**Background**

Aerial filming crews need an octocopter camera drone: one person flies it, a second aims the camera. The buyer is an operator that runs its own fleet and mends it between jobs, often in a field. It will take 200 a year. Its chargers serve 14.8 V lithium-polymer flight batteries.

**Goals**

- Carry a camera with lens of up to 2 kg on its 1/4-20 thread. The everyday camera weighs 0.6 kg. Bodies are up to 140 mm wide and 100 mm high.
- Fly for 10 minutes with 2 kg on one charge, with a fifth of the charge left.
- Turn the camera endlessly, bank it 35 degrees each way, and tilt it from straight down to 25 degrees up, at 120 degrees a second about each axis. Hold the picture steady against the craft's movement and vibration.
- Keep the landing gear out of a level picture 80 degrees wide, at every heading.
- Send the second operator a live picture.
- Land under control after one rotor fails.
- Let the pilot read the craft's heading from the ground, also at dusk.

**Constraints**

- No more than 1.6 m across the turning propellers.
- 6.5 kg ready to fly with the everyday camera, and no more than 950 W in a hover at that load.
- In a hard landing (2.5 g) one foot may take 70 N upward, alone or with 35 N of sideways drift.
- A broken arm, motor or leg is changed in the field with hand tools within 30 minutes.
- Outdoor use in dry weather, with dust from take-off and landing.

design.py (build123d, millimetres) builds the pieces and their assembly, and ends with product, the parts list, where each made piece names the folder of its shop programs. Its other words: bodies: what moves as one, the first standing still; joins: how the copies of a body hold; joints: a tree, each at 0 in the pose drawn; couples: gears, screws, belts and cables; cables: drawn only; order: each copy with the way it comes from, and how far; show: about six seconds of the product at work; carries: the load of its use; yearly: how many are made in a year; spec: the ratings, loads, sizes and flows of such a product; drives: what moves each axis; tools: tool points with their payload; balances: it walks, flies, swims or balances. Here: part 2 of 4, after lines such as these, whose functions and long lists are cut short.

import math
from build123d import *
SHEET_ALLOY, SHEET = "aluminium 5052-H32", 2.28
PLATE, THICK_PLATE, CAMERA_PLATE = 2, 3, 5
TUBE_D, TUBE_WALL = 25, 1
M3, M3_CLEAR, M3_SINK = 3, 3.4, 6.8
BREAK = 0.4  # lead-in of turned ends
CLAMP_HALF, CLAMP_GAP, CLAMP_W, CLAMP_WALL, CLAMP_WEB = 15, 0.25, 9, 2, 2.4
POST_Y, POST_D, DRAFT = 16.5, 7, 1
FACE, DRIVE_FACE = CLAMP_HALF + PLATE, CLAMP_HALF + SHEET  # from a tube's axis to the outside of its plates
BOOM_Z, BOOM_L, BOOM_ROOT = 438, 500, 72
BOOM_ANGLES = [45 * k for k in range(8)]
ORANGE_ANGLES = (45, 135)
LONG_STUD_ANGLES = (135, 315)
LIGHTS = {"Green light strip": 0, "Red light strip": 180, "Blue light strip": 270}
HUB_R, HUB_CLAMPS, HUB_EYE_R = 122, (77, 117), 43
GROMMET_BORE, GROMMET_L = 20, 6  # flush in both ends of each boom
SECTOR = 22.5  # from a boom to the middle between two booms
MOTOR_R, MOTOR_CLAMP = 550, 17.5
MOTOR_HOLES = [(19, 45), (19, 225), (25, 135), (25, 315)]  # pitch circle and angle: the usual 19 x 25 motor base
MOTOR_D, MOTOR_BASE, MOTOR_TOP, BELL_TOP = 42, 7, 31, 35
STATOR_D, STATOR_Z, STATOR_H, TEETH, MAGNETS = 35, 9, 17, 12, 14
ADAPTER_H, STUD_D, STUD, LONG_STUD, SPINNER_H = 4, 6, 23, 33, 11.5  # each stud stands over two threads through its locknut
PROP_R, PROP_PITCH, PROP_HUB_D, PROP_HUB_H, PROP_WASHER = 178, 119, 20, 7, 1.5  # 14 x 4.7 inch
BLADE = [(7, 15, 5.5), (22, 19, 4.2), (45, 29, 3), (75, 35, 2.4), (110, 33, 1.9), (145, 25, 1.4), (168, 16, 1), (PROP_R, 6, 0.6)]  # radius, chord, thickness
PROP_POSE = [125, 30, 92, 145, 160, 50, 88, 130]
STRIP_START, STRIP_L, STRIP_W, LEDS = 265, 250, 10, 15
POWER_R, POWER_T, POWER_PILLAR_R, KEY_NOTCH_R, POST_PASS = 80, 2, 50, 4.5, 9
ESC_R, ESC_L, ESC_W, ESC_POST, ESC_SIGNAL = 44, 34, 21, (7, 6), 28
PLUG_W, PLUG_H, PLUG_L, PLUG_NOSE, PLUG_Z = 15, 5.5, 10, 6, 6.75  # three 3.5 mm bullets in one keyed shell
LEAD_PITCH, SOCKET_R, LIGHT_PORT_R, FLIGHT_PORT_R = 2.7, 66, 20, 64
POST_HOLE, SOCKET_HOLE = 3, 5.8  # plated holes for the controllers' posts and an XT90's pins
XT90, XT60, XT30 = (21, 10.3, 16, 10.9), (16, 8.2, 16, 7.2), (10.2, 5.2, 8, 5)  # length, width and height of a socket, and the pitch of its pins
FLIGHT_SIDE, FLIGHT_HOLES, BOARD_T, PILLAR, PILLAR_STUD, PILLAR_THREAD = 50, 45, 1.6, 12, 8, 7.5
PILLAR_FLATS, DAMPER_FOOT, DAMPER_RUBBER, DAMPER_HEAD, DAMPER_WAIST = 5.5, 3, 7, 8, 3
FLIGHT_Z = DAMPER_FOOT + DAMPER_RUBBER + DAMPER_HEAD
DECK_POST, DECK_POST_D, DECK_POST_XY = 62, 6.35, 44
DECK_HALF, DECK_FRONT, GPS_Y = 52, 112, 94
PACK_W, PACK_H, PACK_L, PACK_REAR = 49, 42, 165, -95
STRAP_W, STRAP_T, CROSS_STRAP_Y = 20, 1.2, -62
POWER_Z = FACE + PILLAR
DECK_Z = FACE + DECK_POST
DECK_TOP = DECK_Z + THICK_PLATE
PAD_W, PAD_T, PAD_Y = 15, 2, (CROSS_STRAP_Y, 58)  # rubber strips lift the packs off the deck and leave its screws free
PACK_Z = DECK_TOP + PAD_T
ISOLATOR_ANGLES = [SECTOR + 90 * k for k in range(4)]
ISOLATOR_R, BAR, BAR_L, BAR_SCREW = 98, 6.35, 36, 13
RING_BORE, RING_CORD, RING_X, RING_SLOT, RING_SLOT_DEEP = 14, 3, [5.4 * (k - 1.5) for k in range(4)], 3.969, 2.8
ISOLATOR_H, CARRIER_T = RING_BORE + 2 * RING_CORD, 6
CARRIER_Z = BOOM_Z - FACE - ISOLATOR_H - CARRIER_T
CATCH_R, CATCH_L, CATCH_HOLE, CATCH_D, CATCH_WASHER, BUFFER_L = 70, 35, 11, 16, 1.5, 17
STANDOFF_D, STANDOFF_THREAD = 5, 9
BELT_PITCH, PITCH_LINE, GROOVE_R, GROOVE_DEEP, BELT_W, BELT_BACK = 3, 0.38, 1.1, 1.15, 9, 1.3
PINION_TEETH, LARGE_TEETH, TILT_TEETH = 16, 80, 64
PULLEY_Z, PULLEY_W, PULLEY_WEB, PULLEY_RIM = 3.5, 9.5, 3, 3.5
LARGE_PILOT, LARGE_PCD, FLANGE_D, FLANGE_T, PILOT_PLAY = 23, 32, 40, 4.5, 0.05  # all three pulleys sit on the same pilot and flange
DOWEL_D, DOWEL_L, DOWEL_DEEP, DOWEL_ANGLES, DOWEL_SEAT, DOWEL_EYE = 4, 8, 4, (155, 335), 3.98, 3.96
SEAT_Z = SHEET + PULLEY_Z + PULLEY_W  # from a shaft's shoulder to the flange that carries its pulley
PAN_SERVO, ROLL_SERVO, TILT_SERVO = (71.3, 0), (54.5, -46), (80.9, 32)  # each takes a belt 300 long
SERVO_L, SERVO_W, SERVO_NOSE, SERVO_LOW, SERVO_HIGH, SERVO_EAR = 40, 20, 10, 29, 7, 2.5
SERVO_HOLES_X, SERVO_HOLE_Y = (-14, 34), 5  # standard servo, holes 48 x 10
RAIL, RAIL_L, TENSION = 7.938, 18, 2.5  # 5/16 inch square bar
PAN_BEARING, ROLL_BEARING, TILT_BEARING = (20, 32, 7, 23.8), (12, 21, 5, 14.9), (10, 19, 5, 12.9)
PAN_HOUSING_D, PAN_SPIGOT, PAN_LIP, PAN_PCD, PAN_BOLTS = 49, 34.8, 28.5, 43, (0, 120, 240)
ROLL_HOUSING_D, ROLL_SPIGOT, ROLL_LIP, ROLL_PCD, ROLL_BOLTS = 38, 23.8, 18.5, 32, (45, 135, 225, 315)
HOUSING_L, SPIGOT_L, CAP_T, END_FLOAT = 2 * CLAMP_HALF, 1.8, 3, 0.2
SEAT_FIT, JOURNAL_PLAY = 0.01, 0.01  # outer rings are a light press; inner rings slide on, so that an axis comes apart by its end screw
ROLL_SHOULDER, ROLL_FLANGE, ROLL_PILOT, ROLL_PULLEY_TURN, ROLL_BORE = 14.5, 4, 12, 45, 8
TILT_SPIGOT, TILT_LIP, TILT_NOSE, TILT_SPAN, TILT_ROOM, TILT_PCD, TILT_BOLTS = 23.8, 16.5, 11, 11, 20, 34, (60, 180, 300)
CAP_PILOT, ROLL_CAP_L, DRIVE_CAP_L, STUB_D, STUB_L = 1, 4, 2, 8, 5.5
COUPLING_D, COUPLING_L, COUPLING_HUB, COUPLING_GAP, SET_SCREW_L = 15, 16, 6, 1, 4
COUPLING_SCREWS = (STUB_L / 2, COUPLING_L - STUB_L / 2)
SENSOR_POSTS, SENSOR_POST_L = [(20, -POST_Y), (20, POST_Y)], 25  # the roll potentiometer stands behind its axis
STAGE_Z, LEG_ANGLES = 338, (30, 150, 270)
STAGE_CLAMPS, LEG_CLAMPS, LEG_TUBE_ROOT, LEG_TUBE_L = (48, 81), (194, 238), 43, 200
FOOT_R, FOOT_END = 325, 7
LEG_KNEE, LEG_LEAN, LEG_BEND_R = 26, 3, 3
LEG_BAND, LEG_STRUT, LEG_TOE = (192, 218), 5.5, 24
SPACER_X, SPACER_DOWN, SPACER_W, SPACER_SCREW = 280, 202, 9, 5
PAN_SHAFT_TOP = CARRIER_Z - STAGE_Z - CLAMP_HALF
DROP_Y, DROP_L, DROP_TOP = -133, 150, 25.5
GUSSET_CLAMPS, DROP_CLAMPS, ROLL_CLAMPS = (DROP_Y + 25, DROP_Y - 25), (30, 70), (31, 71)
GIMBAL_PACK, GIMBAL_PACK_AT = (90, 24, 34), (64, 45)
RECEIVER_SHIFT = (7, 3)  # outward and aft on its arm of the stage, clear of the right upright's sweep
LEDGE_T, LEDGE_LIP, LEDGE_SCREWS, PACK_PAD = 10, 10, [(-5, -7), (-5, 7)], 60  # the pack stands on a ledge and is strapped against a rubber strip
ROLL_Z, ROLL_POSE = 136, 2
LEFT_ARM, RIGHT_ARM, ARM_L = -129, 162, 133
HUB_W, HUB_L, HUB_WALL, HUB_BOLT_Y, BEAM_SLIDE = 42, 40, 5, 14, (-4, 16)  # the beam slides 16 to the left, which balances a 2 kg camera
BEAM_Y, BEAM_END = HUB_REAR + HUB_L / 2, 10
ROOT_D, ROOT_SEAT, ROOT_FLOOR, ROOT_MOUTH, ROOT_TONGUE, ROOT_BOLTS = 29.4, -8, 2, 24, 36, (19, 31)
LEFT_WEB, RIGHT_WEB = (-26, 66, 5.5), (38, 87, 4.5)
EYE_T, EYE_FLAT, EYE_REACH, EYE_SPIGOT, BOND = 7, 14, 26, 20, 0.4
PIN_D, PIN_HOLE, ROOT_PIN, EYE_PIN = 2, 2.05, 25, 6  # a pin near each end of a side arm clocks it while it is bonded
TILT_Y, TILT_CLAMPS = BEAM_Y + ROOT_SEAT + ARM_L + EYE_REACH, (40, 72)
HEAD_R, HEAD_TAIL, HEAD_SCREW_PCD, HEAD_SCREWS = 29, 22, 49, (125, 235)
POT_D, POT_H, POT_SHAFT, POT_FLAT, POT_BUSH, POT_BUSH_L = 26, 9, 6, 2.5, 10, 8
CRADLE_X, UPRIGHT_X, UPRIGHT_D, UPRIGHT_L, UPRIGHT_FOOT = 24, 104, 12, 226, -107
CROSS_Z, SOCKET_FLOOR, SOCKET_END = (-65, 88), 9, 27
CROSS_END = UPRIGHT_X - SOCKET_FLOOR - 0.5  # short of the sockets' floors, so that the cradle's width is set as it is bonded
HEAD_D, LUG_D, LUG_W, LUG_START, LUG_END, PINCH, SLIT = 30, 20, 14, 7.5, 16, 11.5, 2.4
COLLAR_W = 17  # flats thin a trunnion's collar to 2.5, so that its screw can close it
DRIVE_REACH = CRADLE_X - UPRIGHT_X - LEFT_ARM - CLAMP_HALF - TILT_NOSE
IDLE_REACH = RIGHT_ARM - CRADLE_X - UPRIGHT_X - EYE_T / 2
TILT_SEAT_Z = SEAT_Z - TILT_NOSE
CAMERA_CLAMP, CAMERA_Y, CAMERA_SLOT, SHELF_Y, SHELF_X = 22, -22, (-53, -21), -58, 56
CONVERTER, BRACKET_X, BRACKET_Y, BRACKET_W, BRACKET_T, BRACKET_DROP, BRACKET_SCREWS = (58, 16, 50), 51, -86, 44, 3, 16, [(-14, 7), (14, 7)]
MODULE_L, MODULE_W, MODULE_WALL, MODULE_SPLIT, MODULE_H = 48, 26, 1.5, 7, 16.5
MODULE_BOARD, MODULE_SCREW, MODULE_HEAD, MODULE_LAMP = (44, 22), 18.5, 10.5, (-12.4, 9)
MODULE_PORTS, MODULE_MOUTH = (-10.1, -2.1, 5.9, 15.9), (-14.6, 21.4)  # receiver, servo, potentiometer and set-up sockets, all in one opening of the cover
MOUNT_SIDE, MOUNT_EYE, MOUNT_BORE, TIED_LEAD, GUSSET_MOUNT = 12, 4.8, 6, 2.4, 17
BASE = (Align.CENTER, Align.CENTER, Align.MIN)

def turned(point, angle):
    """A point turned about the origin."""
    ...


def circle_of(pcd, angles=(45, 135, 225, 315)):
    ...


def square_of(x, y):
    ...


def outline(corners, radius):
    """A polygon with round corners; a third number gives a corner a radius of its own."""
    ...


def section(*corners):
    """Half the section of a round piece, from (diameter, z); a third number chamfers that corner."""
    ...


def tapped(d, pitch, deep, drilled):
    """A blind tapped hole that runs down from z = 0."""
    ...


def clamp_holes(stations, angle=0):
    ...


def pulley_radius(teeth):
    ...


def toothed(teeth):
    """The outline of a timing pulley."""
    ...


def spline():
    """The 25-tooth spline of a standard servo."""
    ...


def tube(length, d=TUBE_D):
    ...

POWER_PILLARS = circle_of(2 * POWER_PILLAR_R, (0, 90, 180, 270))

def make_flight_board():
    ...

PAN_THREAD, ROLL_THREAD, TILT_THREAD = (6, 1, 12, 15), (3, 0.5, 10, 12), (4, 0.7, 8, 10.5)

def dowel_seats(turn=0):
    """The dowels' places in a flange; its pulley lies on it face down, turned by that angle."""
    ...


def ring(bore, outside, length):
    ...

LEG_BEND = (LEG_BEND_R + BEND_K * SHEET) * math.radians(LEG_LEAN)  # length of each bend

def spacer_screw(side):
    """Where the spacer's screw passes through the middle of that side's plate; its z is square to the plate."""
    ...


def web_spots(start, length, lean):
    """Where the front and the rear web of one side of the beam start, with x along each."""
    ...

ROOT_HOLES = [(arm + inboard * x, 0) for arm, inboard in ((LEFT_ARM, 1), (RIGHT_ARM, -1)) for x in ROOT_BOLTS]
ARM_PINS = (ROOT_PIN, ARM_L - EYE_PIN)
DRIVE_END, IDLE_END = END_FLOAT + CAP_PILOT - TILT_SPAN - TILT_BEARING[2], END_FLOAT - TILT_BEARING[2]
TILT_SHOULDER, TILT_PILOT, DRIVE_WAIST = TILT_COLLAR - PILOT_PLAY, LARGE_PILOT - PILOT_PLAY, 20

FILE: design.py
DRIVE_NECK = [(TILT_SHOULDER, TILT_SEAT_Z - PULLEY_WEB), (TILT_PILOT, TILT_SEAT_Z - PULLEY_WEB, BREAK), (TILT_PILOT, TILT_SEAT_Z), (FLANGE_D, TILT_SEAT_Z, BREAK), (FLANGE_D, TILT_SEAT_Z + FLANGE_T),
              (DRIVE_WAIST, TILT_SEAT_Z + FLANGE_T), (DRIVE_WAIST, DRIVE_REACH - LUG_START)]
IDLE_NECK = [(TILT_SHOULDER, 10)]


def trunnion_section(end, reach, neck):
    journal = TILT_BEARING[0] - JOURNAL_PLAY
    return section((0, end), (journal, end, BREAK), (journal, 0), (TILT_SHOULDER, 0, 0.2), *neck, (HEAD_D, reach - LUG_START), (HEAD_D, reach + LUG_START - 3),
                   (LUG_D, reach + LUG_START), (LUG_D, reach + LUG_END, BREAK), (0, reach + LUG_END))


def trunnion(end, reach, neck):
    """The shoulder at z = 0 stands on the tilt bearing; the upright passes along x at z = reach and is pinched there."""
    with BuildPart() as piece:
        revolve(trunnion_section(end, reach, neck), Axis.Z)
        with Locations(Plane.YZ.shift_origin((0, 0, reach))):
            Hole(UPRIGHT_D / 2)
        with Locations((0, 0, reach)):
            Box(HEAD_D, SLIT, LUG_END, align=BASE, mode=Mode.SUBTRACT)
        with Locations(*[(0, side * COLLAR_W, reach - LUG_START) for side in (-1, 1)]):
            Box(HEAD_D, COLLAR_W, HEAD_D, align=BASE, mode=Mode.SUBTRACT)
        with Locations(Location((0, COLLAR_W / 2, reach + PINCH), (-90, 0, 0))):
            CounterBoreHole(M3 / 2, M3_CLEAR / 2, COLLAR_W / 2)
    return piece.part


def make_drive_trunnion():
    """Runs in the tilt housing's two bearings, whose inner rings its end screw clamps through the drive cap."""
    with BuildPart() as piece:
        add(trunnion(DRIVE_END, DRIVE_REACH, DRIVE_NECK))
        with Locations(Pos(0, 0, DRIVE_END) * Rot(180, 0, 0)):
            add(tapped(*ROLL_THREAD), mode=Mode.SUBTRACT)
        for d, spots in ((M3, circle_of(LARGE_PCD)), (DOWEL_SEAT, dowel_seats())):
            with Locations(*[(x, y, TILT_SEAT_Z) for x, y in spots]):
                Cylinder(d / 2, FLANGE_T, align=BASE, mode=Mode.SUBTRACT)
    return piece.part


def make_idle_trunnion():
    with BuildPart() as piece:
        add(trunnion(IDLE_END, IDLE_REACH, IDLE_NECK))
        with Locations(Pos(0, 0, IDLE_END) * Rot(180, 0, 0)):
            add(tapped(*TILT_THREAD), mode=Mode.SUBTRACT)
    return piece.part


def make_upright():
    return tube(UPRIGHT_L, UPRIGHT_D)


def make_cross_tube():
    return tube(2 * CROSS_END)


def make_cradle_corner():
    """The upright passes along z and is pinched; the cross tube is bonded in the socket along +x."""
    with BuildPart() as corner:
        with BuildSketch():
            Polygon((0, 0), (SOCKET_END, 0), (SOCKET_END, 14.2), (16, 14.8), (7, 16.5), (0, 9), align=None)
        revolve(axis=Axis.X)
        Cylinder(9, 34)
        with BuildSketch(Plane.XZ):
            with Locations((-LUG_END / 2, 0)):
                RectangleRounded(LUG_END, 24, 5)
        extrude(amount=LUG_W / 2, both=True)
        Hole(UPRIGHT_D / 2)
        with Locations(Plane.YZ.offset(SOCKET_END)):
            Hole((TUBE_D + BOND) / 2, SOCKET_END - SOCKET_FLOOR)
        Box(LUG_END, 1.5, 34, align=(Align.MAX, Align.CENTER, Align.CENTER), mode=Mode.SUBTRACT)
        with Locations(Plane.XZ.shift_origin((-PINCH, 0, 0))):
            Hole(M3_CLEAR / 2)
    return corner.part


CAMERA_SUNK = clamp_holes((-CAMERA_CLAMP, CAMERA_CLAMP)) + [(BRACKET_X + x, BRACKET_Y + y) for x, y in BRACKET_SCREWS]


def make_camera_plate():
    """Nothing stands on it but the camera; the tilt module and the converter's bracket hang under its shelf."""
    rear, shelf = SHELF_Y - MODULE_W / 2, SHELF_X + MODULE_L / 2 + 1
    with BuildPart() as plate:
        with BuildSketch():
            add(outline([(-31, 42), (-31, rear + 14), (-16, rear), (14, rear), (BRACKET_X - BRACKET_W / 2 - 2, BRACKET_Y), (shelf, BRACKET_Y), (shelf, rear + MODULE_W), (31, rear + MODULE_W + 8), (31, 42)], 6))
            with Locations((0, sum(CAMERA_SLOT) / 2)):
                SlotCenterToCenter(CAMERA_SLOT[1] - CAMERA_SLOT[0], 6.6, rotation=90, mode=Mode.SUBTRACT)  # for a 1/4-20 camera screw
            with Locations((0, 13)):
                RectangleRounded(30, 46, 6, mode=Mode.SUBTRACT)
            with Locations((SHELF_X, SHELF_Y - 2)):
                SlotOverall(34, 12, mode=Mode.SUBTRACT)  # lightening window
        extrude(amount=CAMERA_PLATE)
        with Locations(*[(x, y, CAMERA_PLATE) for x, y in CAMERA_SUNK]):
            CounterSinkHole(M3_CLEAR / 2, M3_SINK / 2, counter_sink_angle=90)
    return plate.part


def make_converter_bracket():
    """The origin is the lower rear edge of the camera plate; the converter stands on the ledge and is taped to the wall."""
    ledge, foot = -BRACKET_T - CONVERTER[1] + 4, -BRACKET_DROP - 2
    with BuildPart() as bracket:
        with BuildSketch(Plane.YZ):
            add(outline([(0, 0), (13, 0), (13, -BRACKET_T), (0, -BRACKET_T, 2), (0, foot, 2), (ledge, foot, 1), (ledge, -BRACKET_DROP), (-BRACKET_T, -BRACKET_DROP),
                         (-BRACKET_T, CAMERA_PLATE), (0, CAMERA_PLATE)], 0))
        extrude(amount=BRACKET_W / 2, both=True)
        with Locations(*BRACKET_SCREWS):
            Hole(M3_CLEAR / 2)
    return bracket.part


def make_module_base():
    with BuildPart() as base:
        with BuildSketch():
            RectangleRounded(MODULE_L, MODULE_W, 3)
        extrude(amount=MODULE_SPLIT)
        offset(amount=-MODULE_WALL, openings=base.faces().sort_by(Axis.Z)[-1])
        with GridLocations(2 * MODULE_SCREW, 0, 2, 1):
            Cylinder(3, MODULE_SPLIT, align=BASE)
            Hole(0.85)
    return base.part


def make_module_cover():
    board_top = MODULE_SPLIT + BOARD_T
    with BuildPart() as cover:
        with BuildSketch(Plane.XY.offset(MODULE_SPLIT)):
            RectangleRounded(MODULE_L, MODULE_W, 3)
        extrude(amount=MODULE_H - MODULE_SPLIT)
        offset(amount=-MODULE_WALL, openings=cover.faces().sort_by(Axis.Z)[0])
        chamfer(cover.edges().group_by(Axis.Z)[-1], 0.8)
        with Locations((sum(MODULE_MOUTH) / 2, -MODULE_W / 2, MODULE_SPLIT)):
            Box(MODULE_MOUTH[1] - MODULE_MOUTH[0], 4, 7, align=BASE, mode=Mode.SUBTRACT)
        with Locations((-MODULE_SCREW, 0, board_top), (MODULE_SCREW, 0, board_top)):
            Cylinder(3.3, MODULE_H - board_top, align=BASE)
        with Locations((-MODULE_SCREW, 0, MODULE_H), (MODULE_SCREW, 0, MODULE_H)):
            CounterBoreHole(1.25, 2.3, MODULE_H - MODULE_HEAD)
        with Locations(MODULE_LAMP):
            Hole(1.5)
    return cover.part


def make_stabiliser_board():
    with BuildPart() as board:
        with BuildSketch():
            RectangleRounded(*MODULE_BOARD, 2)
        extrude(amount=BOARD_T)
        with GridLocations(2 * MODULE_SCREW, 0, 2, 1):
            Hole(1.25)
    return board.part


# ---------------------------------------------------------------- bought: motor and propeller

MOTOR_BEARINGS_Z, CIRCLIP_Z = (2.5, 23), 1.9


def make_motor_base():
    with BuildPart() as base:
        revolve(section((16, 0), (MOTOR_D, 0, 2.5), (MOTOR_D, MOTOR_BASE), (MOTOR_D - 3, MOTOR_BASE), (MOTOR_D - 3, 5), (15, 5), (15, STATOR_Z), (12, STATOR_Z), (12, 27),
                        (9, 27), (9, 23), (7.5, 23), (7.5, 6.5), (9, 6.5), (9, 0)), Axis.Z)
        with Locations(*[turned((d / 2, 0), a) for d, a in MOTOR_HOLES]):
            Hole(M3 / 2)
        with PolarLocations(14, 4):
            Hole(3)
    return base.part


def make_motor_stator():
    with BuildPart() as stator:
        with BuildSketch(Plane.XY.offset(STATOR_Z)):
            Circle(STATOR_D / 2)
            with PolarLocations(STATOR_D / 2, TEETH, 180 / TEETH):
                Rectangle(16, 1.2, mode=Mode.SUBTRACT)
            Circle(6, mode=Mode.SUBTRACT)
        extrude(amount=STATOR_H)
        with Locations((0, 0, STATOR_Z + STATOR_H / 2)), PolarLocations(13, TEETH):
            Box(6, 3.8, STATOR_H + 5)
    return stator.part


def make_motor_bell():
    """Bell, magnets and shaft."""
    with BuildPart() as bell:
        revolve(section((0, 0.6), (4, 0.6), (4, CIRCLIP_Z - 0.05), (3.2, CIRCLIP_Z - 0.05), (3.2, CIRCLIP_Z + 0.6), (4, CIRCLIP_Z + 0.6), (4, 27), (5.4, 27), (5.4, 31), (26, 31), (39.6, 29), (39.6, MOTOR_BASE + 0.6),
                        (MOTOR_D, MOTOR_BASE + 0.6), (MOTOR_D, MOTOR_TOP), (24, BELL_TOP), (0, BELL_TOP)), Axis.Z)
        with Locations((0, 0, STATOR_Z + STATOR_H / 2)), PolarLocations(18.9, MAGNETS):
            Box(2.2, 6.4, STATOR_H)
        with Locations((0, 0, 28)), PolarLocations(15.2, 6):
            Cylinder(3, 8, align=BASE, mode=Mode.SUBTRACT)
    return bell.part


def make_motor_bearing():
    return ring(4.04, 9, 4)


def prop_adapter(stud):
    with BuildPart() as adapter:
        revolve(section((0, 0), (22, 0), (22, ADAPTER_H, 0.8), (STUD_D, ADAPTER_H), (STUD_D, ADAPTER_H + stud, 0.6), (0, ADAPTER_H + stud)), Axis.Z)
    return adapter.part


def propeller(hand):
    """Two blades of even pitch; hand 1 turns anticlockwise seen from above."""
    foil = [(0.5, 0), (0.4, 0.55), (0.15, 0.85), (-0.2, 0.6), (-0.5, 0.08)], [(-0.5, -0.08), (-0.1, -0.1), (0.35, -0.25), (0.5, 0)]
    with BuildPart() as blade:
        for r, chord, thick in BLADE:
            twist = min(math.degrees(math.atan(PROP_PITCH / (math.tau * r))), 0.7 * r, 24)
            spot = lambda u, v: (hand * (p := turned((u * chord, (v - 0.3) * thick), twist))[0], p[1] + PROP_HUB_H / 2)
            with BuildSketch(Plane.YZ.offset(r)):
                with BuildLine():
                    back, face = (Spline(*[spot(*p) for p in side]) for side in foil)
                    Line(back @ 1, face @ 0)
                make_face()
        loft()
    with BuildPart() as prop:
        Cylinder(PROP_HUB_D / 2 + 1, PROP_HUB_H, align=BASE)
        with PolarLocations(0, 2):
            add(blade.part)
        Hole(STUD_D / 2 + 0.05)
    return prop.part


def make_spinner_nut():
    with BuildPart() as nut:
        revolve(section((STUD_D, 0), (PROP_HUB_D, 0), (PROP_HUB_D, 2.5), (17, 6.5), (12.5, SPINNER_H - 1.5), (9, SPINNER_H), (STUD_D, SPINNER_H)), Axis.Z)
        with Locations((12, 0, 2.5), (-12, 0, 2.5)):
            Box(10, PROP_HUB_D, 12, align=BASE, mode=Mode.SUBTRACT)
    return nut.part


def make_light_strip():
    """Lies along x under a boom whose axis is the x axis."""
    with BuildPart() as strip:
        with Locations((0, 0, -TUBE_D / 2 + 0.2)):
            Box(STRIP_L, STRIP_W, 2, align=(Align.MIN, Align.CENTER, Align.CENTER))
        with Locations((STRIP_L / 2, 0, -TUBE_D / 2 - 1.4)), GridLocations(STRIP_L / LEDS, 0, LEDS, 1):
            Box(5, 5, 1.8)
        Cylinder(TUBE_D / 2, 2 * STRIP_L, rotation=(0, 90, 0), mode=Mode.SUBTRACT)
    return strip.part


# ---------------------------------------------------------------- bought: electrics


def case(length, width, height, radius=2):
    with BuildPart() as unit:
        with BuildSketch():
            RectangleRounded(length, width, radius)
        extrude(amount=height)
        chamfer(unit.edges().group_by(Axis.Z)[-1], 0.8)
    return unit.part


def motor_shell(more=0):
    """The bevelled corners of a motor plug let it in one way up only."""
    x, y = PLUG_W / 2 + more, PLUG_H / 2 + more
    return outline([(-x, -y), (x, -y), (x, y - 1.5), (x - 1.5, y), (1.5 - x, y), (-x, y - 1.5)], 0.5)


def make_speed_controller():
    """Stands on two power posts and a signal header; the motor's socket is in its outer end, x = ESC_L."""
    mouth = Plane.YZ.offset(ESC_L).shift_origin((ESC_L, 0, PLUG_Z))
    with BuildPart() as esc:
        with Locations((ESC_L / 2, 0, 3)):
            Box(ESC_L, ESC_W, 4.5, align=BASE)
        with Locations((18, 0, 7.5)), GridLocations(0, 4, 1, 5):
            Box(14, 1.4, 2.5, align=BASE)
        with Locations((5, 0, 10.5)):
            Cylinder(4, 16, rotation=(90, 0, 0))
        extrude(mouth * motor_shell(0.8), -PLUG_NOSE - 2)
        extrude(mouth * motor_shell(-0.5), -PLUG_NOSE, mode=Mode.SUBTRACT)
        with Locations((ESC_POST[0], ESC_POST[1]), (ESC_POST[0], -ESC_POST[1])):
            Cylinder(2.5, 3, align=BASE)
            Cylinder(POST_HOLE / 2 - 0.1, 2 * POWER_T + 1)
        with Locations((ESC_SIGNAL, 0)):
            Box(2.5, 5, 3, align=BASE)
    return esc.part


def make_motor_plug():
    with BuildPart() as plug:
        extrude(motor_shell(), PLUG_L)
        extrude(motor_shell(-0.5), -PLUG_NOSE)
    return plug.part


def xt_shell(size, inset=0):
    """The shell of an XT connector: minus lies at the bevelled end, -x, and plus at the square end, +x."""
    x, y, bevel = size[0] / 2 - inset, size[1] / 2 - inset, size[1] / 4
    return outline([(x, -y), (x, y), (bevel - x, y), (-x, y - bevel), (-x, bevel - y), (bevel - x, -y)], 0.4)


def xt_socket(size):
    with BuildPart() as socket:
        extrude(xt_shell(size), size[2])
        extrude(Plane.XY.offset(size[2] / 2) * xt_shell(size, 1), size[2] / 2, mode=Mode.SUBTRACT)
    return socket.part


def xt_plug(size):
    with BuildPart() as plug:
        extrude(xt_shell(size), 0.75 * size[2])
        extrude(xt_shell(size, 1), -size[2] / 2)
    return plug.part


def make_battery_socket():
    with BuildPart() as socket:
        add(xt_socket(XT90))
        with GridLocations(XT90[3], 0, 2, 1):
            Cylinder(SOCKET_HOLE / 2 - 0.1, 2 * POWER_T + 3)
    return socket.part


REGULATOR_L, REGULATOR_W, REGULATOR_H, REGULATOR_SOCKET, SERVO_SOCKETS = 46, 25, 11, 16, (-17, -8, 1)


def make_regulator():
    """The gimbal's pack and the pan, roll and tilt servos plug into its lid."""
    with BuildPart() as unit:
        add(case(REGULATOR_L, REGULATOR_W, REGULATOR_H))
        with Locations(Pos(REGULATOR_SOCKET, 0, REGULATOR_H) * Rot(0, 0, 90)):
            add(xt_socket(XT60))
        with Locations(*[Pos(x, 0, REGULATOR_H) * Rot(0, 0, 90) for x in SERVO_SOCKETS]):
            add(xt_socket(XT30))
    return unit.part


def make_tie_mount():
    """A pad and its tie, drawn as one; the leads pass along x."""
    with BuildPart() as mount:
        Box(MOUNT_SIDE, MOUNT_SIDE, 1.8, align=BASE)
        with Locations(Plane.YZ.shift_origin((0, 0, MOUNT_EYE))):
            Cylinder(MOUNT_BORE / 2 + 1, 2.5)
            Hole(MOUNT_BORE / 2)
    return mount.part


def make_cable_tie():
    """Round a 25 mm tube along z, with a lead on its +x side."""
    with BuildPart() as tie:
        with BuildSketch():
            for more, mode in ((1, Mode.ADD), (0, Mode.SUBTRACT)):
                Circle(TUBE_D / 2 + more, mode=mode)
                with Locations((TUBE_D / 2, 0)):
                    SlotCenterToCenter(TIED_LEAD + 0.4, TIED_LEAD + 0.4 + 2 * more, mode=mode)
        extrude(amount=1.25, both=True)
    return tie.part


def make_navigation_board():
    with BuildPart() as board:
        add(make_flight_board())
        with Locations((0, 0, BOARD_T)):
            Box(14, 14, 1.6, align=BASE)
            with Locations((0, 21), (0, -21)):
                Box(12, 6, 4.3, align=BASE)
            with Locations((-18, 0)):
                Box(14, 14, 2, align=BASE)
            with Locations((17, 8)):
                Box(4, 4, 1.2, align=BASE)
    return board.part


def pillar(height, stud=PILLAR_STUD, deep=PILLAR_THREAD):
    with BuildPart() as piece:
        with BuildSketch():
            RegularPolygon(PILLAR_FLATS / 2, 6, major_radius=False)
        extrude(amount=height)
        if deep:
            with Locations((0, 0, height)):
                Hole(M3 / 2, deep)
        if stud:
            Cylinder(M3 / 2, stud, align=(Align.CENTER, Align.CENTER, Align.MAX))
    return piece.part


def make_damper():
    """The waisted rubber between a damper's two hexagons; a spanner holds these, so that tightening does not twist it."""
    with BuildPart() as rubber:
        with BuildSketch(Plane.XZ):
            with BuildLine():
                Polyline((PILLAR_FLATS / 2, 0), (0, 0), (0, DAMPER_RUBBER), (PILLAR_FLATS / 2, DAMPER_RUBBER))
                ThreePointArc((PILLAR_FLATS / 2, DAMPER_RUBBER), (DAMPER_WAIST / 2, DAMPER_RUBBER / 2), (PILLAR_FLATS / 2, 0))
            make_face()
        revolve(axis=Axis.Z)
    return rubber.part


def make_satellite_antenna():
    with BuildPart() as puck:
        revolve(section((0, -6), (M3, -6), (M3, 0), (38, 0, 1), (38, 7), (30, 11), (0, 12)), Axis.Z)
    return puck.part


def pack(length, width, height):
    with BuildPart() as cells:
        Box(length, width, height, align=BASE)
        fillet(cells.edges(), 2.5)
    return cells.part


def make_flight_pack():
    """Its shrink wrap leaves a window over the foam pad at the rear end, -x."""
    with BuildPart() as cells:
        add(pack(PACK_L, PACK_W, PACK_H))
        with BuildSketch(Plane.YZ.offset(-PACK_L / 2)), Locations((0, PACK_H / 2)):
            RectangleRounded(PACK_W - 13, PACK_H - 12, 12)
        extrude(amount=1, mode=Mode.SUBTRACT)
    return cells.part


def make_video_converter():
    """A case in two shells, with its power socket on the right."""
    length, width, height = CONVERTER
    with BuildPart() as unit:
        add(case(length, width, height, 4))
        with BuildSketch(Plane.XZ), Locations((0, height / 2)):
            Rectangle(length + 2, height + 2)
            Rectangle(length - 1, height - 1, mode=Mode.SUBTRACT)
        extrude(amount=0.3, both=True, mode=Mode.SUBTRACT)
        with Locations((length / 2, 0, height - 20)):
            Box(6, 6, 9)
    return unit.part


def rubber_strip(length):
    with BuildPart() as strip:
        Box(length, PAD_W, PAD_T, align=BASE)
    return strip.part


def strap(corners):
    """A closed band round a polygon, along z."""
    with BuildPart() as band:
        with BuildSketch():
            add(outline(corners, 0))
            offset(amount=STRAP_T)
            add(outline(corners, 0), mode=Mode.SUBTRACT)
        extrude(amount=STRAP_W / 2, both=True)
    return band.part


def make_long_strap():
    return strap([(PACK_REAR, DECK_Z), (PACK_REAR + PACK_L, DECK_Z), (PACK_REAR + PACK_L, PACK_Z + PACK_H), (PACK_REAR, PACK_Z + PACK_H)])


def make_cross_strap():
    half = [(STRAP_W / 2, DECK_Z - STRAP_T), (PACK_W, DECK_Z), (PACK_W, PACK_Z + PACK_H), (STRAP_W / 2, PACK_Z + PACK_H + STRAP_T)]
    return strap(half + [(-x, z) for x, z in half[::-1]])


def make_pack_strap():
    half = GIMBAL_PACK[1] / 2
    return strap([(-half, -PAD_T - SHEET), (half, -PAD_T - SHEET), (half, GIMBAL_PACK[2]), (-half, GIMBAL_PACK[2])])


def make_servo_case():
    """The output turns about z; z = 0 is the face of the ears that lies on the rails."""
    middle = SERVO_L / 2 - SERVO_NOSE
    with BuildPart() as servo:
        with BuildSketch(Plane.XY.offset(-SERVO_LOW)), Locations((middle, 0)):
            RectangleRounded(SERVO_L, SERVO_W, 2)
        extrude(amount=SERVO_LOW + SERVO_HIGH)
        with BuildSketch(), Locations((middle, 0)):
            RectangleRounded(55, SERVO_W - 2, 2)
        extrude(amount=-SERVO_EAR)
        Cylinder(6.5, SERVO_HIGH + 2, align=BASE)
        with Locations((0, 0, SERVO_HIGH + 2)):
            Hole(3.05, 8)
        with Locations(*[(x, y) for x in SERVO_HOLES_X for y in (-SERVO_HOLE_Y, SERVO_HOLE_Y)]):
            Hole(M3_CLEAR / 2)
    return servo.part


SPLINE_Z, SPLINE_L, PINION_Z = SERVO_HIGH + 2.5, 3.5, RAIL + SHEET + PULLEY_Z
PINION_SCREW_Z = SPLINE_Z + SPLINE_L + 4


def make_servo_output():
    with BuildPart() as output:
        with Locations((0, 0, 1)):
            Cylinder(3, SPLINE_Z - 1, align=BASE)
        extrude(Plane.XY.offset(SPLINE_Z) * spline(), SPLINE_L)
        with Locations((0, 0, SPLINE_Z + SPLINE_L)):
            Hole(M3 / 2, 7)
    return output.part


def make_servo_pulley():
    with BuildPart() as pinion:
        extrude(Plane.XY.offset(PINION_Z) * toothed(PINION_TEETH), PULLEY_W)
        with Locations((0, 0, PINION_Z - 1), (0, 0, PINION_Z + PULLEY_W)):
            Cylinder(9.5, 1, align=BASE)
        with Locations((0, 0, SPLINE_Z)):
            Cylinder(5.5, PINION_Z - SPLINE_Z, align=BASE)
        extrude(Plane.XY.offset(SPLINE_Z) * spline(), SPLINE_L, mode=Mode.SUBTRACT)
        with Locations((0, 0, PINION_Z + PULLEY_W + 1)):
            CounterBoreHole(M3_CLEAR / 2, 3.2, PINION_Z + PULLEY_W + 1 - PINION_SCREW_Z)
    return pinion.part


def belt(teeth, servo):
    """Round the large pulley at the origin and the servo's on +x; its teeth are drawn on the free spans."""
    large, small, apart = pulley_radius(teeth), pulley_radius(PINION_TEETH), math.hypot(*servo)
    wrap = math.degrees(math.acos((large - small) / apart))
    span = apart * math.sin(math.radians(wrap))
    with BuildPart() as band:
        with BuildSketch():
            for more, mode in ((BELT_BACK, Mode.ADD), (0, Mode.SUBTRACT)):
                (x0, y0), (x1, y1) = turned((large + more, 0), wrap), turned((small + more, 0), wrap)
                with BuildLine():
                    Line((x0, y0), (apart + x1, y1))
                    ThreePointArc((apart + x1, y1), (apart + small + more, 0), (apart + x1, -y1))
                    Line((apart + x1, -y1), (x0, -y0))
                    ThreePointArc((x0, -y0), (-large - more, 0), (x0, y0))
                make_face(mode=mode)
            steps = [k * BELT_PITCH for k in range(4, int(span / BELT_PITCH) - 1)]
            with Locations(*[turned((large - 0.2, -side * s), side * wrap) for side in (-1, 1) for s in steps]):
                Circle(0.85)
        extrude(amount=BELT_W)
    return band.part


def make_potentiometer():
    """z = 0 lies on its plate; the threaded bush points to +z."""
    with BuildPart() as pot:
        revolve(section((0, -POT_H), (POT_D, -POT_H, 1.5), (POT_D, 0), (POT_BUSH, 0), (POT_BUSH, POT_BUSH_L), (POT_SHAFT + 0.05, POT_BUSH_L), (POT_SHAFT + 0.05, -4), (0, -4)), Axis.Z)
    return pot.part


def make_potentiometer_shaft():
    tip = POT_BUSH_L + COUPLING_GAP + STUB_L
    with BuildPart() as shaft:
        with Locations((0, 0, -4)):
            Cylinder(POT_SHAFT / 2 - 0.015, tip + 4, align=BASE)
        with Locations((POT_FLAT + 2, 0, tip - STUB_L)):
            Box(4, POT_SHAFT, STUB_L, align=BASE, mode=Mode.SUBTRACT)
    return shaft.part

def make_coupling():
    """Two hubs and the disc that slides between them, drawn as one; z = 0 lies on the cap."""
    far = COUPLING_L - COUPLING_HUB
    with BuildPart() as coupling:
        revolve(section((STUB_D, 0, 0.3), (COUPLING_D, 0, 0.3), (COUPLING_D, COUPLING_HUB), (COUPLING_D - 1, COUPLING_HUB), (COUPLING_D - 1, far), (COUPLING_D, far), (COUPLING_D, COUPLING_L, 0.3),
                        (POT_SHAFT, COUPLING_L, 0.3), (POT_SHAFT, far), (0, far), (0, COUPLING_HUB), (STUB_D, COUPLING_HUB)), Axis.Z)
        with Locations(*[Location((0, 0, z), (0, 90, 0)) for z in COUPLING_SCREWS]):
            Cylinder(M3 / 2, COUPLING_D, align=BASE, mode=Mode.SUBTRACT)
    return coupling.part


SMA, COAX, ANTENNA_FEED = 6.35, 2.5, 24  # 1/4-36 antenna thread, and the coaxial line up the antenna's stalk


def make_video_transmitter():
    """Its cloverleaf antenna stands on the +x end."""
    with BuildPart() as unit:
        add(case(44, 22, 10))
        with Locations((22, 0, 5)):
            Cylinder(SMA / 2, 9, rotation=(0, 90, 0), align=BASE)
    return unit.part


def make_video_antenna():
    with BuildPart() as antenna:
        revolve(section((0, ANTENNA_FEED), (COAX + 0.2, ANTENNA_FEED), (COAX + 0.2, 0), (SMA, 0), (SMA, -5), (8.5, -5), (8.5, 3), (5, 4), (5, 18), (12, 21), (35, 25), (35, 33), (27, 38), (14, 39), (12, 36), (0, 36)), Axis.Z)
    return antenna.part


def make_camera():
    """A mirrorless camera; the origin is its 1/4-20 socket, and it looks along +y."""
    with BuildPart() as camera:
        with BuildSketch():
            add(outline([(-66, -20), (58, -20), (58, 42, 12), (32, 42, 10), (30, 22, 2), (-66, 22)], 7))
        extrude(amount=64)
        fillet(camera.edges().group_by(Axis.Z)[-1], 1.5)
        with BuildSketch(Plane.XZ.offset(-26)):
            add(outline([(-26, 56, 0), (26, 56, 0), (16, 86), (-16, 86)], 5))
        extrude(amount=52)
        with Locations((-44, 0, 64), (40, 2, 64)):
            Cylinder(9, 7, align=BASE)
        with Locations((0, -4, 86)):
            Box(20, 20, 2.5, align=BASE)
        with Locations((-14, -20, 28)):
            Box(80, 4, 48)
        with Locations(Location((0, 22, 33), (-90, 0, 0))):
            Cylinder(28, 70, align=BASE)
            with Locations((0, 0, 14), (0, 0, 48)):
                Cylinder(31, 28, align=BASE)
            with Locations((0, 0, 76)):
                Hole(26, 4)
        Cylinder(6.35 / 2, 7, align=BASE, mode=Mode.SUBTRACT)
    return camera.part


def make_camera_screw():
    with BuildPart() as piece:
        revolve(section((0, 6), (17, 6, 0.8), (17, 2), (13, 0), (6.35, 0), (6.35, -10, 0.6), (0, -10)), Axis.Z)
        with Locations((0, 0, 6)):
            Box(17, 1.8, 4, mode=Mode.SUBTRACT)
    return piece.part


# ---------------------------------------------------------------- bought: standard parts

CAP_HEADS = {3: (5.5, 3, 2.5)}  # across, high, key
BUTTON_HEADS = {3: (5.7, 1.65, 2), 4: (7.6, 2.2, 2.5), 6: (10.5, 3.3, 4)}


def screw(head, d, length, top, key, deep):
    with BuildPart() as piece:
        revolve(section((0, -length), (d, -length), *head, (0, top)), Axis.Z)
        with BuildSketch(Plane.XY.offset(top)):
            RegularPolygon(key / 2, 6, major_radius=False)
        extrude(amount=-deep, mode=Mode.SUBTRACT)
    return piece.part


def cap_screw(d, length):
    across, high, key = CAP_HEADS[d]
    return screw([(d, 0), (across, 0), (across, high, 0.25)], d, length, high, key, 0.55 * high)


def button_screw(d, length):
    across, high, key = BUTTON_HEADS[d]
    return screw([(d, 0), (across, 0), (across, 0.3 * high), (0.8 * across, 0.7 * high), (1.25 * key, high)], d, length, high, key, 0.6 * high)


def sunk_screw(length):
    return screw([(M3, -1.86), (6.72, 0)], M3, length, 0, 2, 1.1)


def make_set_screw():
    return screw([(M3, 0)], M3, SET_SCREW_L, 0, 1.5, 1.5)


def tapping_screw(d, length):
    across, high = 1.9 * d, 0.83 * d
    with BuildPart() as piece:
        revolve(section((0, -length), (0.2 * d, -length), (d, 0.8 * d - length), (d, 0), (across, 0), (across, 0.6 * high), (0.67 * across, high), (0, high)), Axis.Z)
        with Locations((0, 0, high)), PolarLocations(0, 2, 0, 180):
            Box(d, 0.5, high, mode=Mode.SUBTRACT)
    return piece.part


def nut(d, flats, high, collar=0):
    with BuildPart() as piece:
        with BuildSketch():
            RegularPolygon(flats / 2, 6, major_radius=False)
        extrude(amount=high)
        if collar:
            with Locations((0, 0, high)):
                Cone(2.6, 2.2, collar, align=BASE)
        Hole(d / 2)
    return piece.part


def sleeve(bore, outside, length):
    with BuildPart() as piece:
        Cylinder(outside / 2, length, align=BASE)
        Hole(bore / 2)
    return piece.part


def standoff(length):
    with BuildPart() as piece:
        Cylinder(STANDOFF_D / 2, length, align=BASE)
        with Locations(Pos(0, 0, length), Rot(180, 0, 0)):
            Hole(M3 / 2, STANDOFF_THREAD)
    return piece.part


def dowel(length, d=PIN_D):
    with BuildPart() as piece:
        revolve(section((0, 0), (d, 0, d / 10), (d, length, d / 10), (0, length)), Axis.Z)
    return piece.part


def inner_ring(bearing):
    return sleeve(bearing[0], bearing[3], bearing[2])


def outer_ring(bearing):
    return sleeve(bearing[3] + 0.4, bearing[1], bearing[2])


def make_circlip():
    with BuildPart() as clip:
        add(sleeve(3.2, 7, 0.6))
        with Locations((3.5, 0)):
            Box(7, 2.7, 2, mode=Mode.SUBTRACT)
    return clip.part


def make_o_ring():
    with BuildPart() as piece:
        Torus((RING_BORE + RING_CORD) / 2, RING_CORD / 2)
    return piece.part


# ---------------------------------------------------------------- where the copies go

X, Y, Z = Vector(1, 0, 0), Vector(0, 1, 0), Vector(0, 0, 1)
FLIP = Rot(180, 0, 0)
PLACES = {}  # piece: [(station, place), ...], in the order of the copies' numbers


def frame(origin, x, z):
    return Location(Plane(origin, x_dir=x, z_dir=z))


def up(z):
    return Pos(0, 0, z)


def place(piece, station, *spots):
    PLACES.setdefault(piece, []).extend((station, spot) for spot in spots)


def bolted(station, spots, bolt="Clamp bolt", over=PLATE, under=PLATE):
    """Through-bolts across a clamp's height and its plates, with their locknuts."""
    place(bolt, station, *[spot * up(CLAMP_HALF + over) for spot in spots])
    place("Locknut", station, *[spot * FLIP * up(CLAMP_HALF + under) for spot in spots])


def clamped(station, spots, **bolts):
    """Clamps whose tube lies along each spot's x, with the bolt heads on its +z side."""
    place("Tube clamp", station, *[spot * half for spot in spots for half in (Location(), FLIP)])
    bolted(station, [spot * Pos(0, y) for spot in spots for y in (-POST_Y, POST_Y)], **bolts)


def servo_drive(axis, drive, at):
    """A servo behind the plate whose belt side is the drive's z = 0; gives the servo's place."""
    servo = drive * Pos(*at, -SHEET - RAIL)
    place("Servo case", f"{axis} servo", servo)
    place("Servo rail", f"{axis} servo", *[servo * Pos(x, 0) for x in SERVO_HOLES_X])
    place("Cap screw", f"{axis} servo", *[servo * Pos(x, y, -SERVO_EAR) * FLIP for x in SERVO_HOLES_X for y in (-SERVO_HOLE_Y, SERVO_HOLE_Y)])
    place("Button screw", f"{axis} servo", *[servo * Pos(x, 0, RAIL + SHEET) for x in SERVO_HOLES_X])
    place("Servo output", f"{axis} pinion", servo)
    place("Servo pulley", f"{axis} pinion", servo)
    place("Button screw", f"{axis} pinion", servo * up(PINION_SCREW_Z))
    place("Tilt belt" if axis == "tilt" else "Belt", f"{axis} servo", drive * Rot(0, 0, math.degrees(math.atan2(at[1], at[0]))) * up(PULLEY_Z + (PULLEY_W - BELT_W) / 2))
    return servo


def bearing_unit(axis, drive, bearing, bolts, cap_t):
    """Housing, bearings, spacer and cap of the pan or roll axis, behind the drive's plate; gives the cap's place."""
    name, seat = axis.capitalize(), drive * up(-SHEET)
    rings, cap = [seat * up(-bearing[2]), seat * up(-HOUSING_L)], seat * FLIP * up(HOUSING_L)
    place(f"{name} housing", f"{axis} housing", seat)
    place(f"{name} bearing outer ring", f"{axis} housing", *rings)
    place(f"{name} bearing inner ring", f"{axis} shaft", *rings)
    place(f"{name} spacer", f"{axis} shaft", seat * up(bearing[2] - HOUSING_L))
    place(f"{name} cap", f"{axis} shaft", cap)
    place(f"{name} end screw", f"{axis} shaft", cap * up(cap_t))
    bolted(f"{axis} housing", [seat * Pos(x, y, -CLAMP_HALF) for x, y in bolts], over=SHEET)
    return cap


def pulley_on(station, seat, name, screws):
    place(name, station, seat * FLIP)
    place(screws, station, *[seat * FLIP * Pos(x, y, PULLEY_WEB) for x, y in circle_of(LARGE_PCD)])
    place("Pulley dowel", station, *[seat * FLIP * Pos(x, y, -DOWEL_DEEP) for x, y in circle_of(LARGE_PCD, DOWEL_ANGLES)])


def coupled(station, spot, pot):
    """The coupling on a cap's stub, with a set screw on the stub and one on the flat of the potentiometer's shaft."""
    place("Coupling", station, spot)
    place("Set screw", station, *[spot * Location((r + SET_SCREW_L, 0, z), (0, 90, 0)) for r, z in zip(((STUB_D - PILOT_PLAY) / 2, POT_FLAT), COUPLING_SCREWS)])
    place("Potentiometer shaft", station, pot)


def module(axis, spot):
    place("Module base", f"{axis} module", spot)
    place("Stabiliser board", f"{axis} module", spot * up(MODULE_SPLIT))
    place("Module cover", f"{axis} module", spot)
    place("Module screw", f"{axis} module", *[spot * Pos(x, 0, MODULE_HEAD) for x in (-MODULE_SCREW, MODULE_SCREW)])
    return spot


# Hub, booms and rotors
AIR = up(BOOM_Z)
BOOMS = [AIR * Rot(0, 0, a) for a in BOOM_ANGLES]
MOTORS = [boom * Pos(MOTOR_R, 0, FACE) for boom in BOOMS]
ROTORS = [f"rotor {k + 1}" for k in range(len(BOOMS))]
place("Lower hub plate", "hub", AIR * up(-FACE))
place("Upper hub plate", "hub", AIR * up(CLAMP_HALF))
clamped("hub", [boom * Pos(r, 0) for boom in BOOMS for r in HUB_CLAMPS])
for k, (angle, boom, motor, rotor) in enumerate(zip(BOOM_ANGLES, BOOMS, MOTORS, ROTORS)):
    mount, hub_z = f"mount {k + 1}", BELL_TOP + ADAPTER_H
    place("Orange boom" if angle in ORANGE_ANGLES else "Boom", mount, boom * Pos(BOOM_ROOT, 0))
    clamped(mount, [boom * Pos(MOTOR_R + x, 0) for x in (-MOTOR_CLAMP, MOTOR_CLAMP)], under=0)
    place("Boom grommet", mount, boom * frame((BOOM_ROOT + GROMMET_L, 0, 0), Y, -X), boom * frame((BOOM_ROOT + BOOM_L - GROMMET_L, 0, 0), Y, X))
    place("Motor plate", mount, motor * up(-PLATE))
    place("Short screw", mount, *[motor * Pos(*turned((d / 2, 0), a), -PLATE) * FLIP for d, a in MOTOR_HOLES])
    place("Motor base", mount, motor)
    place("Motor stator", mount, motor)
    place("Motor bearing", mount, *[motor * up(z) for z in MOTOR_BEARINGS_Z])
    place("Motor bell", rotor, motor)
    place("Motor circlip", rotor, motor * up(CIRCLIP_Z))
    place("Long prop adapter" if angle in LONG_STUD_ANGLES else "Prop adapter", rotor, motor * up(BELL_TOP))
    place("Left propeller" if k % 2 else "Right propeller", rotor, motor * Rot(0, 0, PROP_POSE[k] - angle) * up(hub_z))
    place("Prop washer", rotor, motor * up(hub_z + PROP_HUB_H))
    place("Spinner nut", rotor, motor * up(hub_z + PROP_HUB_H + PROP_WASHER))
for strip_name, angle in LIGHTS.items():
    place(strip_name, "lights", AIR * Rot(0, 0, angle) * Pos(STRIP_START, 0))

# Boards, deck and packs
POWER_TOP = AIR * up(POWER_Z + POWER_T)
POSTS = [AIR * Pos(x, y) for x, y in square_of(DECK_POST_XY, DECK_POST_XY)]
PILLARS = [POWER_TOP * Pos(x, y) for x, y in square_of(FLIGHT_HOLES / 2, FLIGHT_HOLES / 2)]
ESCS = [POWER_TOP * Rot(0, 0, a + SECTOR) * Pos(ESC_R, 0) for a in BOOM_ANGLES]
SOCKETS = [POWER_TOP * Rot(0, 0, a) * Pos(SOCKET_R, 0) for a in (0, 180)]
FLIGHT_RECEIVER = AIR * Pos(-32, PACK_REAR + 11, DECK_Z) * FLIP
place("Power board", "boards", AIR * up(POWER_Z))
place("Speed controller", "boards", *ESCS)
place("Motor plug", "plugs", *[esc * frame((ESC_L, 0, PLUG_Z), Y, X) for esc in ESCS])
place("Battery socket", "boards", *SOCKETS)
place("Damper foot", "boards", *PILLARS)
place("Damper", "boards", *[p * up(DAMPER_FOOT) for p in PILLARS])
place("Damper head", "boards", *[p * up(DAMPER_FOOT + DAMPER_RUBBER) for p in PILLARS])
place("Stack pillar", "boards", *[p * up(FLIGHT_Z + BOARD_T) for p in PILLARS])
place("Locknut", "boards", *[p * FLIP * up(POWER_T) for p in PILLARS])
place("Flight board", "boards", POWER_TOP * up(FLIGHT_Z))
place("Navigation board", "boards", POWER_TOP * up(FLIGHT_Z + BOARD_T + PILLAR))
place("Button screw", "boards", *[p * up(FLIGHT_Z + PILLAR + 2 * BOARD_T) for p in PILLARS])
BOARD_FEET = [AIR * Pos(x, y) for x, y in POWER_PILLARS]
place("Board pillar", "board feet", *[p * up(FACE) for p in BOARD_FEET])
place("Locknut", "board feet", *[p * up(CLAMP_HALF) * FLIP for p in BOARD_FEET])
place("Button screw", "board feet", *[p * up(POWER_Z + POWER_T) for p in BOARD_FEET])
place("Plate screw", "deck", *[p * up(CLAMP_HALF) * FLIP for p in POSTS])
place("Deck post", "deck", *[p * up(FACE) for p in POSTS])
place("Battery deck", "deck", AIR * up(DECK_Z))
place("Deck screw", "deck", *[p * up(DECK_TOP) for p in POSTS])
place("Receiver", "deck", FLIGHT_RECEIVER)
place("Deck post", "mast", AIR * Pos(0, GPS_Y, DECK_TOP))
place("Cap screw", "mast", AIR * Pos(0, GPS_Y, DECK_Z) * FLIP)
place("Satellite antenna", "mast", AIR * Pos(0, GPS_Y, DECK_TOP + DECK_POST))
place("Rubber strip", "packs", *[AIR * Pos(0, y, DECK_TOP) for y in PAD_Y])
place("Flight pack", "packs", *[AIR * Pos(side * PACK_W / 2, PACK_REAR + PACK_L / 2, PACK_Z) * Rot(0, 0, 90) for side in (1, -1)])
place("Battery plug", "packs", *[s * up(XT90[2]) for s in SOCKETS])
place("Long strap", "packs", AIR * frame((0, 0, 0), Y, X))
place("Cross strap", "packs", AIR * frame((0, CROSS_STRAP_Y, 0), X, -Y))

# Isolators and carrier
for k, angle in enumerate(ISOLATOR_ANGLES):
    middle, station = AIR * Rot(0, 0, angle) * Pos(ISOLATOR_R, 0, -FACE - ISOLATOR_H / 2), f"isolator {k + 1}"
    place("Isolator bar", station, *[middle * half * up(ISOLATOR_H / 2 - BAR) for half in (Location(), FLIP)])
    place("O-ring", station, *[middle * Pos(x, 0) * Rot(0, 90, 0) for x in RING_X])
    place("Cap screw", station, *[middle * Pos(x, 0, ISOLATOR_H / 2 + PLATE) for x in (-BAR_SCREW, BAR_SCREW)])
    place("Carrier screw", "carrier", *[middle * FLIP * Pos(x, 0, ISOLATOR_H / 2 + CARRIER_T) for x in (-BAR_SCREW, BAR_SCREW)])
    catch = AIR * Rot(0, 0, angle) * Pos(CATCH_R, 0, -FACE) * FLIP
    place("Catch post", "catch", catch)
    place("Cap screw", "catch", catch * FLIP * up(PLATE))
    place("Buffer", "catch", catch)
    place("Catch washer", "catch", catch * up(CATCH_L))
    place("Button screw", "catch", catch * up(CATCH_L + CATCH_WASHER))
CARRIER = up(CARRIER_Z) * Rot(0, 0, SECTOR)
PAN_SHAFT = CARRIER * up(-PAN_SHAFT_TOP)
place("Carrier plate", "carrier", CARRIER)
place("Pan shaft", "pan shaft", PAN_SHAFT)
place("Carrier screw", "pan shaft", *[CARRIER * Pos(x, y, CARRIER_T) for x, y in circle_of(LARGE_PCD)])
pulley_on("pan pulley", PAN_SHAFT * up(SEAT_Z), "Large pulley", "Cap screw")

# Pan stage, legs and drop tube
STAGE = up(STAGE_Z)
PAN_DRIVE = frame((0, 0, STAGE_Z + DRIVE_FACE), Y, Z)
LEGS = [STAGE * Rot(0, 0, a) for a in LEG_ANGLES]
place("Upper stage plate", "stage", PAN_DRIVE * up(-SHEET))
place("Lower stage plate", "stage", PAN_DRIVE * up(-DRIVE_FACE - FACE))
bearing_unit("pan", PAN_DRIVE, PAN_BEARING, circle_of(PAN_PCD, PAN_BOLTS), CAP_T)
PAN_SERVO_AT = servo_drive("pan", PAN_DRIVE, PAN_SERVO)
place("Leg tube", "stage", *[leg * Pos(LEG_TUBE_ROOT, 0) for leg in LEGS])
clamped("stage", [leg * Pos(r, 0) for leg in LEGS for r in STAGE_CLAMPS], over=SHEET)
for k, leg in enumerate(LEGS):
    truss, station = leg * Rot(90, 0, 0), f"leg {k + 1}"
    clamped(station, [truss * Pos(r, 0) for r in LEG_CLAMPS], over=SHEET, under=SHEET)
    place("Right leg plate", station, truss)
    place("Left leg plate", station, truss)
    place("Leg spacer", station, truss * Pos(SPACER_X, -SPACER_DOWN))
    place("Cover screw", station, *[truss * spacer_screw(side) * up(SHEET / 2) for side in (1, -1)])
    place("Foot screw", station, truss * Pos(FOOT_R, FOOT_END - STAGE_Z, SHEET))
    place("Locknut", station, truss * Pos(FOOT_R, FOOT_END - STAGE_Z, -SHEET) * FLIP)
place("Gusset", "gusset", *[STAGE * frame((x, 0, 0), Y, X) for x in (CLAMP_HALF, -FACE)])
place("Drop tube", "gusset", STAGE * frame((0, DROP_Y, -DROP_TOP), -Z, X))
clamped("gusset", [STAGE * frame((0, y, 0), Y, X) for y in GUSSET_CLAMPS] + [STAGE * frame((0, DROP_Y, -z), Z, X) for z in DROP_CLAMPS])
ROLL_DRIVE = frame((0, DROP_Y + DRIVE_FACE, ROLL_Z), Z, Y)
place("Front roll plate", "drop", ROLL_DRIVE * up(-SHEET))
place("Rear roll plate", "drop", ROLL_DRIVE * up(-DRIVE_FACE - FACE))
clamped("drop", [ROLL_DRIVE * Pos(x, 0, -DRIVE_FACE) for x in ROLL_CLAMPS], over=SHEET)
ROLL_CAP = bearing_unit("roll", ROLL_DRIVE, ROLL_BEARING, circle_of(ROLL_PCD, ROLL_BOLTS), ROLL_CAP_L + STUB_L)
ROLL_POT = ROLL_CAP * up(2 * PLATE + SENSOR_POST_L) * FLIP
place("Sensor post", "roll sensor", *[ROLL_CAP * Pos(x, y, PLATE) for x, y in SENSOR_POSTS])
place("Button screw", "roll sensor", *[ROLL_CAP * Pos(x, y) * FLIP for x, y in SENSOR_POSTS], *[ROLL_POT * Pos(x, y) * FLIP for x, y in SENSOR_POSTS])
place("Roll sensor plate", "roll sensor", ROLL_POT)
ROLL_SERVO_AT = servo_drive("roll", ROLL_DRIVE, ROLL_SERVO)
PACK_PAD_SPOT = ROLL_DRIVE * Pos(*GIMBAL_PACK_AT, -SHEET) * FLIP
GIMBAL_PACK_SPOT, PACK_LEDGE = PACK_PAD_SPOT * up(PAD_T), PACK_PAD_SPOT * Pos(-GIMBAL_PACK[0] / 2, 0)
place("Pack pad", "drop", PACK_PAD_SPOT)
place("Pack ledge", "drop", PACK_LEDGE)
place("Cover screw", "drop", *[PACK_LEDGE * Pos(x, y, -SHEET) * FLIP for x, y in LEDGE_SCREWS])
place("Gimbal pack", "drop", GIMBAL_PACK_SPOT)
place("Pack strap", "drop", GIMBAL_PACK_SPOT * frame((0, 0, 0), Y, X))
UNDER_ARMS = [leg * Pos(sum(STAGE_CLAMPS) / 2 - 2, 0, -FACE) * FLIP for leg in LEGS]
PAN_MODULE = module("pan", UNDER_ARMS[1] * Rot(0, 0, 180))
RECEIVER = UNDER_ARMS[0] * Pos(*RECEIVER_SHIFT)
place("Receiver", "stage", RECEIVER)
place("Regulator", "stage", UNDER_ARMS[2])
GIMBAL_PLUG = UNDER_ARMS[2] * Pos(REGULATOR_SOCKET, 0, REGULATOR_H + XT60[2]) * Rot(0, 0, 90)
SERVO_PLUGS = [UNDER_ARMS[2] * Pos(x, 0, REGULATOR_H + XT30[2]) * Rot(0, 0, 90) for x in SERVO_SOCKETS]
place("Gimbal plug", "stage", GIMBAL_PLUG)
place("Servo plug", "stage", *SERVO_PLUGS)
VIDEO_DOWN = sum(LEG_BAND) / 2 + 8
VIDEO = LEGS[2] * Rot(90, 0, 0) * Pos(286, -LEG_KNEE - LEG_BEND / 2, CLAMP_HALF + SHEET) * Rot(LEG_LEAN, 0, 0) * Pos(0, LEG_KNEE - VIDEO_DOWN) * Rot(0, 0, -34) * Pos(12, 0)
place("Video transmitter", "leg 3", VIDEO)
place("Video antenna", "leg 3", VIDEO * Pos(31, 0, 5) * Rot(0, 90, 0))

# Roll frame
ROLL = up(ROLL_Z) * Rot(0, -ROLL_POSE, 0)
BEAM = ROLL * Pos(0, BEAM_Y)
ROLL_SHAFT = ROLL * frame((0, DROP_Y + CLAMP_HALF, 0), Z, Y)
place("Roll shaft", "roll shaft", ROLL_SHAFT)
place("Flange screw", "roll shaft", *[ROLL_SHAFT * Pos(x, y, SEAT_Z) * FLIP for x, y in circle_of(LARGE_PCD)])
pulley_on("roll pulley", ROLL_SHAFT * Rot(0, 0, ROLL_PULLEY_TURN) * up(SEAT_Z), "Large pulley", "Short screw")
place("Beam hub", "beam", BEAM)
place("Beam plate", "beam", BEAM * up(CLAMP_HALF), BEAM * up(-FACE))
for side, web in (("Left", LEFT_WEB), ("Right", RIGHT_WEB)):
    place(f"{side} beam web", "beam", *[BEAM * spot * frame((0, PLATE / 2, 0), X, -Y) for spot in web_spots(*web)])
bolted("beam", [BEAM * Pos(x, y) for x, y in square_of(POST_Y, HUB_BOLT_Y) + ROOT_HOLES])
ROLL_MODULE = module("roll", BEAM * frame((0, HUB_L / 2, 0), X, Y))
PINS = {"Root pin": 30, "Eye pin": 26}
for station, x, inboard in (("left arm", LEFT_ARM, X), ("right arm", RIGHT_ARM, -X)):
    root = BEAM * frame((x, 0, 0), inboard, inboard.cross(Y))
    arm = root * frame((0, ROOT_SEAT, 0), Y, Z)
    place("Arm root", station, root)
    place("Side arm", station, arm)
    place("Root pin", station, arm * Pos(ARM_PINS[0], 0, -PINS["Root pin"] / 2))
place("Eye pin", "right arm", arm * Pos(ARM_PINS[1], 0, -PINS["Eye pin"] / 2))
place("Arm eye", "right arm", ROLL * frame((RIGHT_ARM, TILT_Y, 0), -X, Y))
TRUNNIONS = [ROLL * frame((LEFT_ARM + CLAMP_HALF + TILT_NOSE, TILT_Y, 0), Z, X), ROLL * frame((RIGHT_ARM - EYE_T / 2, TILT_Y, 0), Z, -X)]
for station, shoulder in (("left arm", TRUNNIONS[0]), ("left arm", TRUNNIONS[0] * up(-TILT_SPAN)), ("right arm", TRUNNIONS[1])):
    place("Tilt bearing outer ring", station, shoulder * up(-TILT_BEARING[2]))
    place("Tilt bearing inner ring", "tilt shaft", shoulder * up(-TILT_BEARING[2]))
TILT_DRIVE = ROLL * frame((LEFT_ARM + DRIVE_FACE, TILT_Y, 0), -Y, X)
POT = TRUNNIONS[0] * up(-TILT_NOSE - CLAMP_HALF - FACE)
place("Tilt housing", "left arm", TILT_DRIVE * up(-SHEET))
place("Button screw", "left arm", *[TILT_DRIVE * face * Pos(x, y) for face in (Location(), up(-DRIVE_FACE - FACE) * FLIP) for x, y in circle_of(TILT_PCD, TILT_BOLTS)])
place("Tilt servo plate", "left arm", TILT_DRIVE * up(-SHEET))
place("Sensor plate", "left arm", TILT_DRIVE * up(-DRIVE_FACE - FACE))
clamped("left arm", [TILT_DRIVE * Pos(x, 0, -DRIVE_FACE) for x in TILT_CLAMPS], over=SHEET)
TILT_SERVO_AT = servo_drive("tilt", TILT_DRIVE, TILT_SERVO)
place("Tilt head cover", "left arm", TILT_DRIVE * up(-DRIVE_FACE - CLAMP_HALF))
place("Cover screw", "left arm", *[TILT_DRIVE * Pos(x, y, -DRIVE_FACE - FACE) * FLIP for x, y in circle_of(HEAD_SCREW_PCD, HEAD_SCREWS)])
for station, spot in (("left arm", POT), ("roll sensor", ROLL_POT)):
    place("Potentiometer", station, spot)
    place("Potentiometer nut", station, spot * up(PLATE))

# Cradle
CRADLE = ROLL * Pos(CRADLE_X, TILT_Y)
place("Drive trunnion", "tilt shaft", TRUNNIONS[0])
place("Idle trunnion", "tilt shaft", TRUNNIONS[1])
place("Pinch screw", "tilt shaft", *[t * Location((0, COLLAR_W / 2, reach + PINCH), (-90, 0, 0)) for t, reach in zip(TRUNNIONS, (DRIVE_REACH, IDLE_REACH))])
place("Tilt cap", "tilt shaft", TRUNNIONS[1] * FLIP * up(TILT_BEARING[2]))
place("Tilt end screw", "tilt shaft", TRUNNIONS[1] * FLIP * up(TILT_BEARING[2] + CAP_T))
DRIVE_CAP = TRUNNIONS[0] * FLIP * up(TILT_SPAN + TILT_BEARING[2])
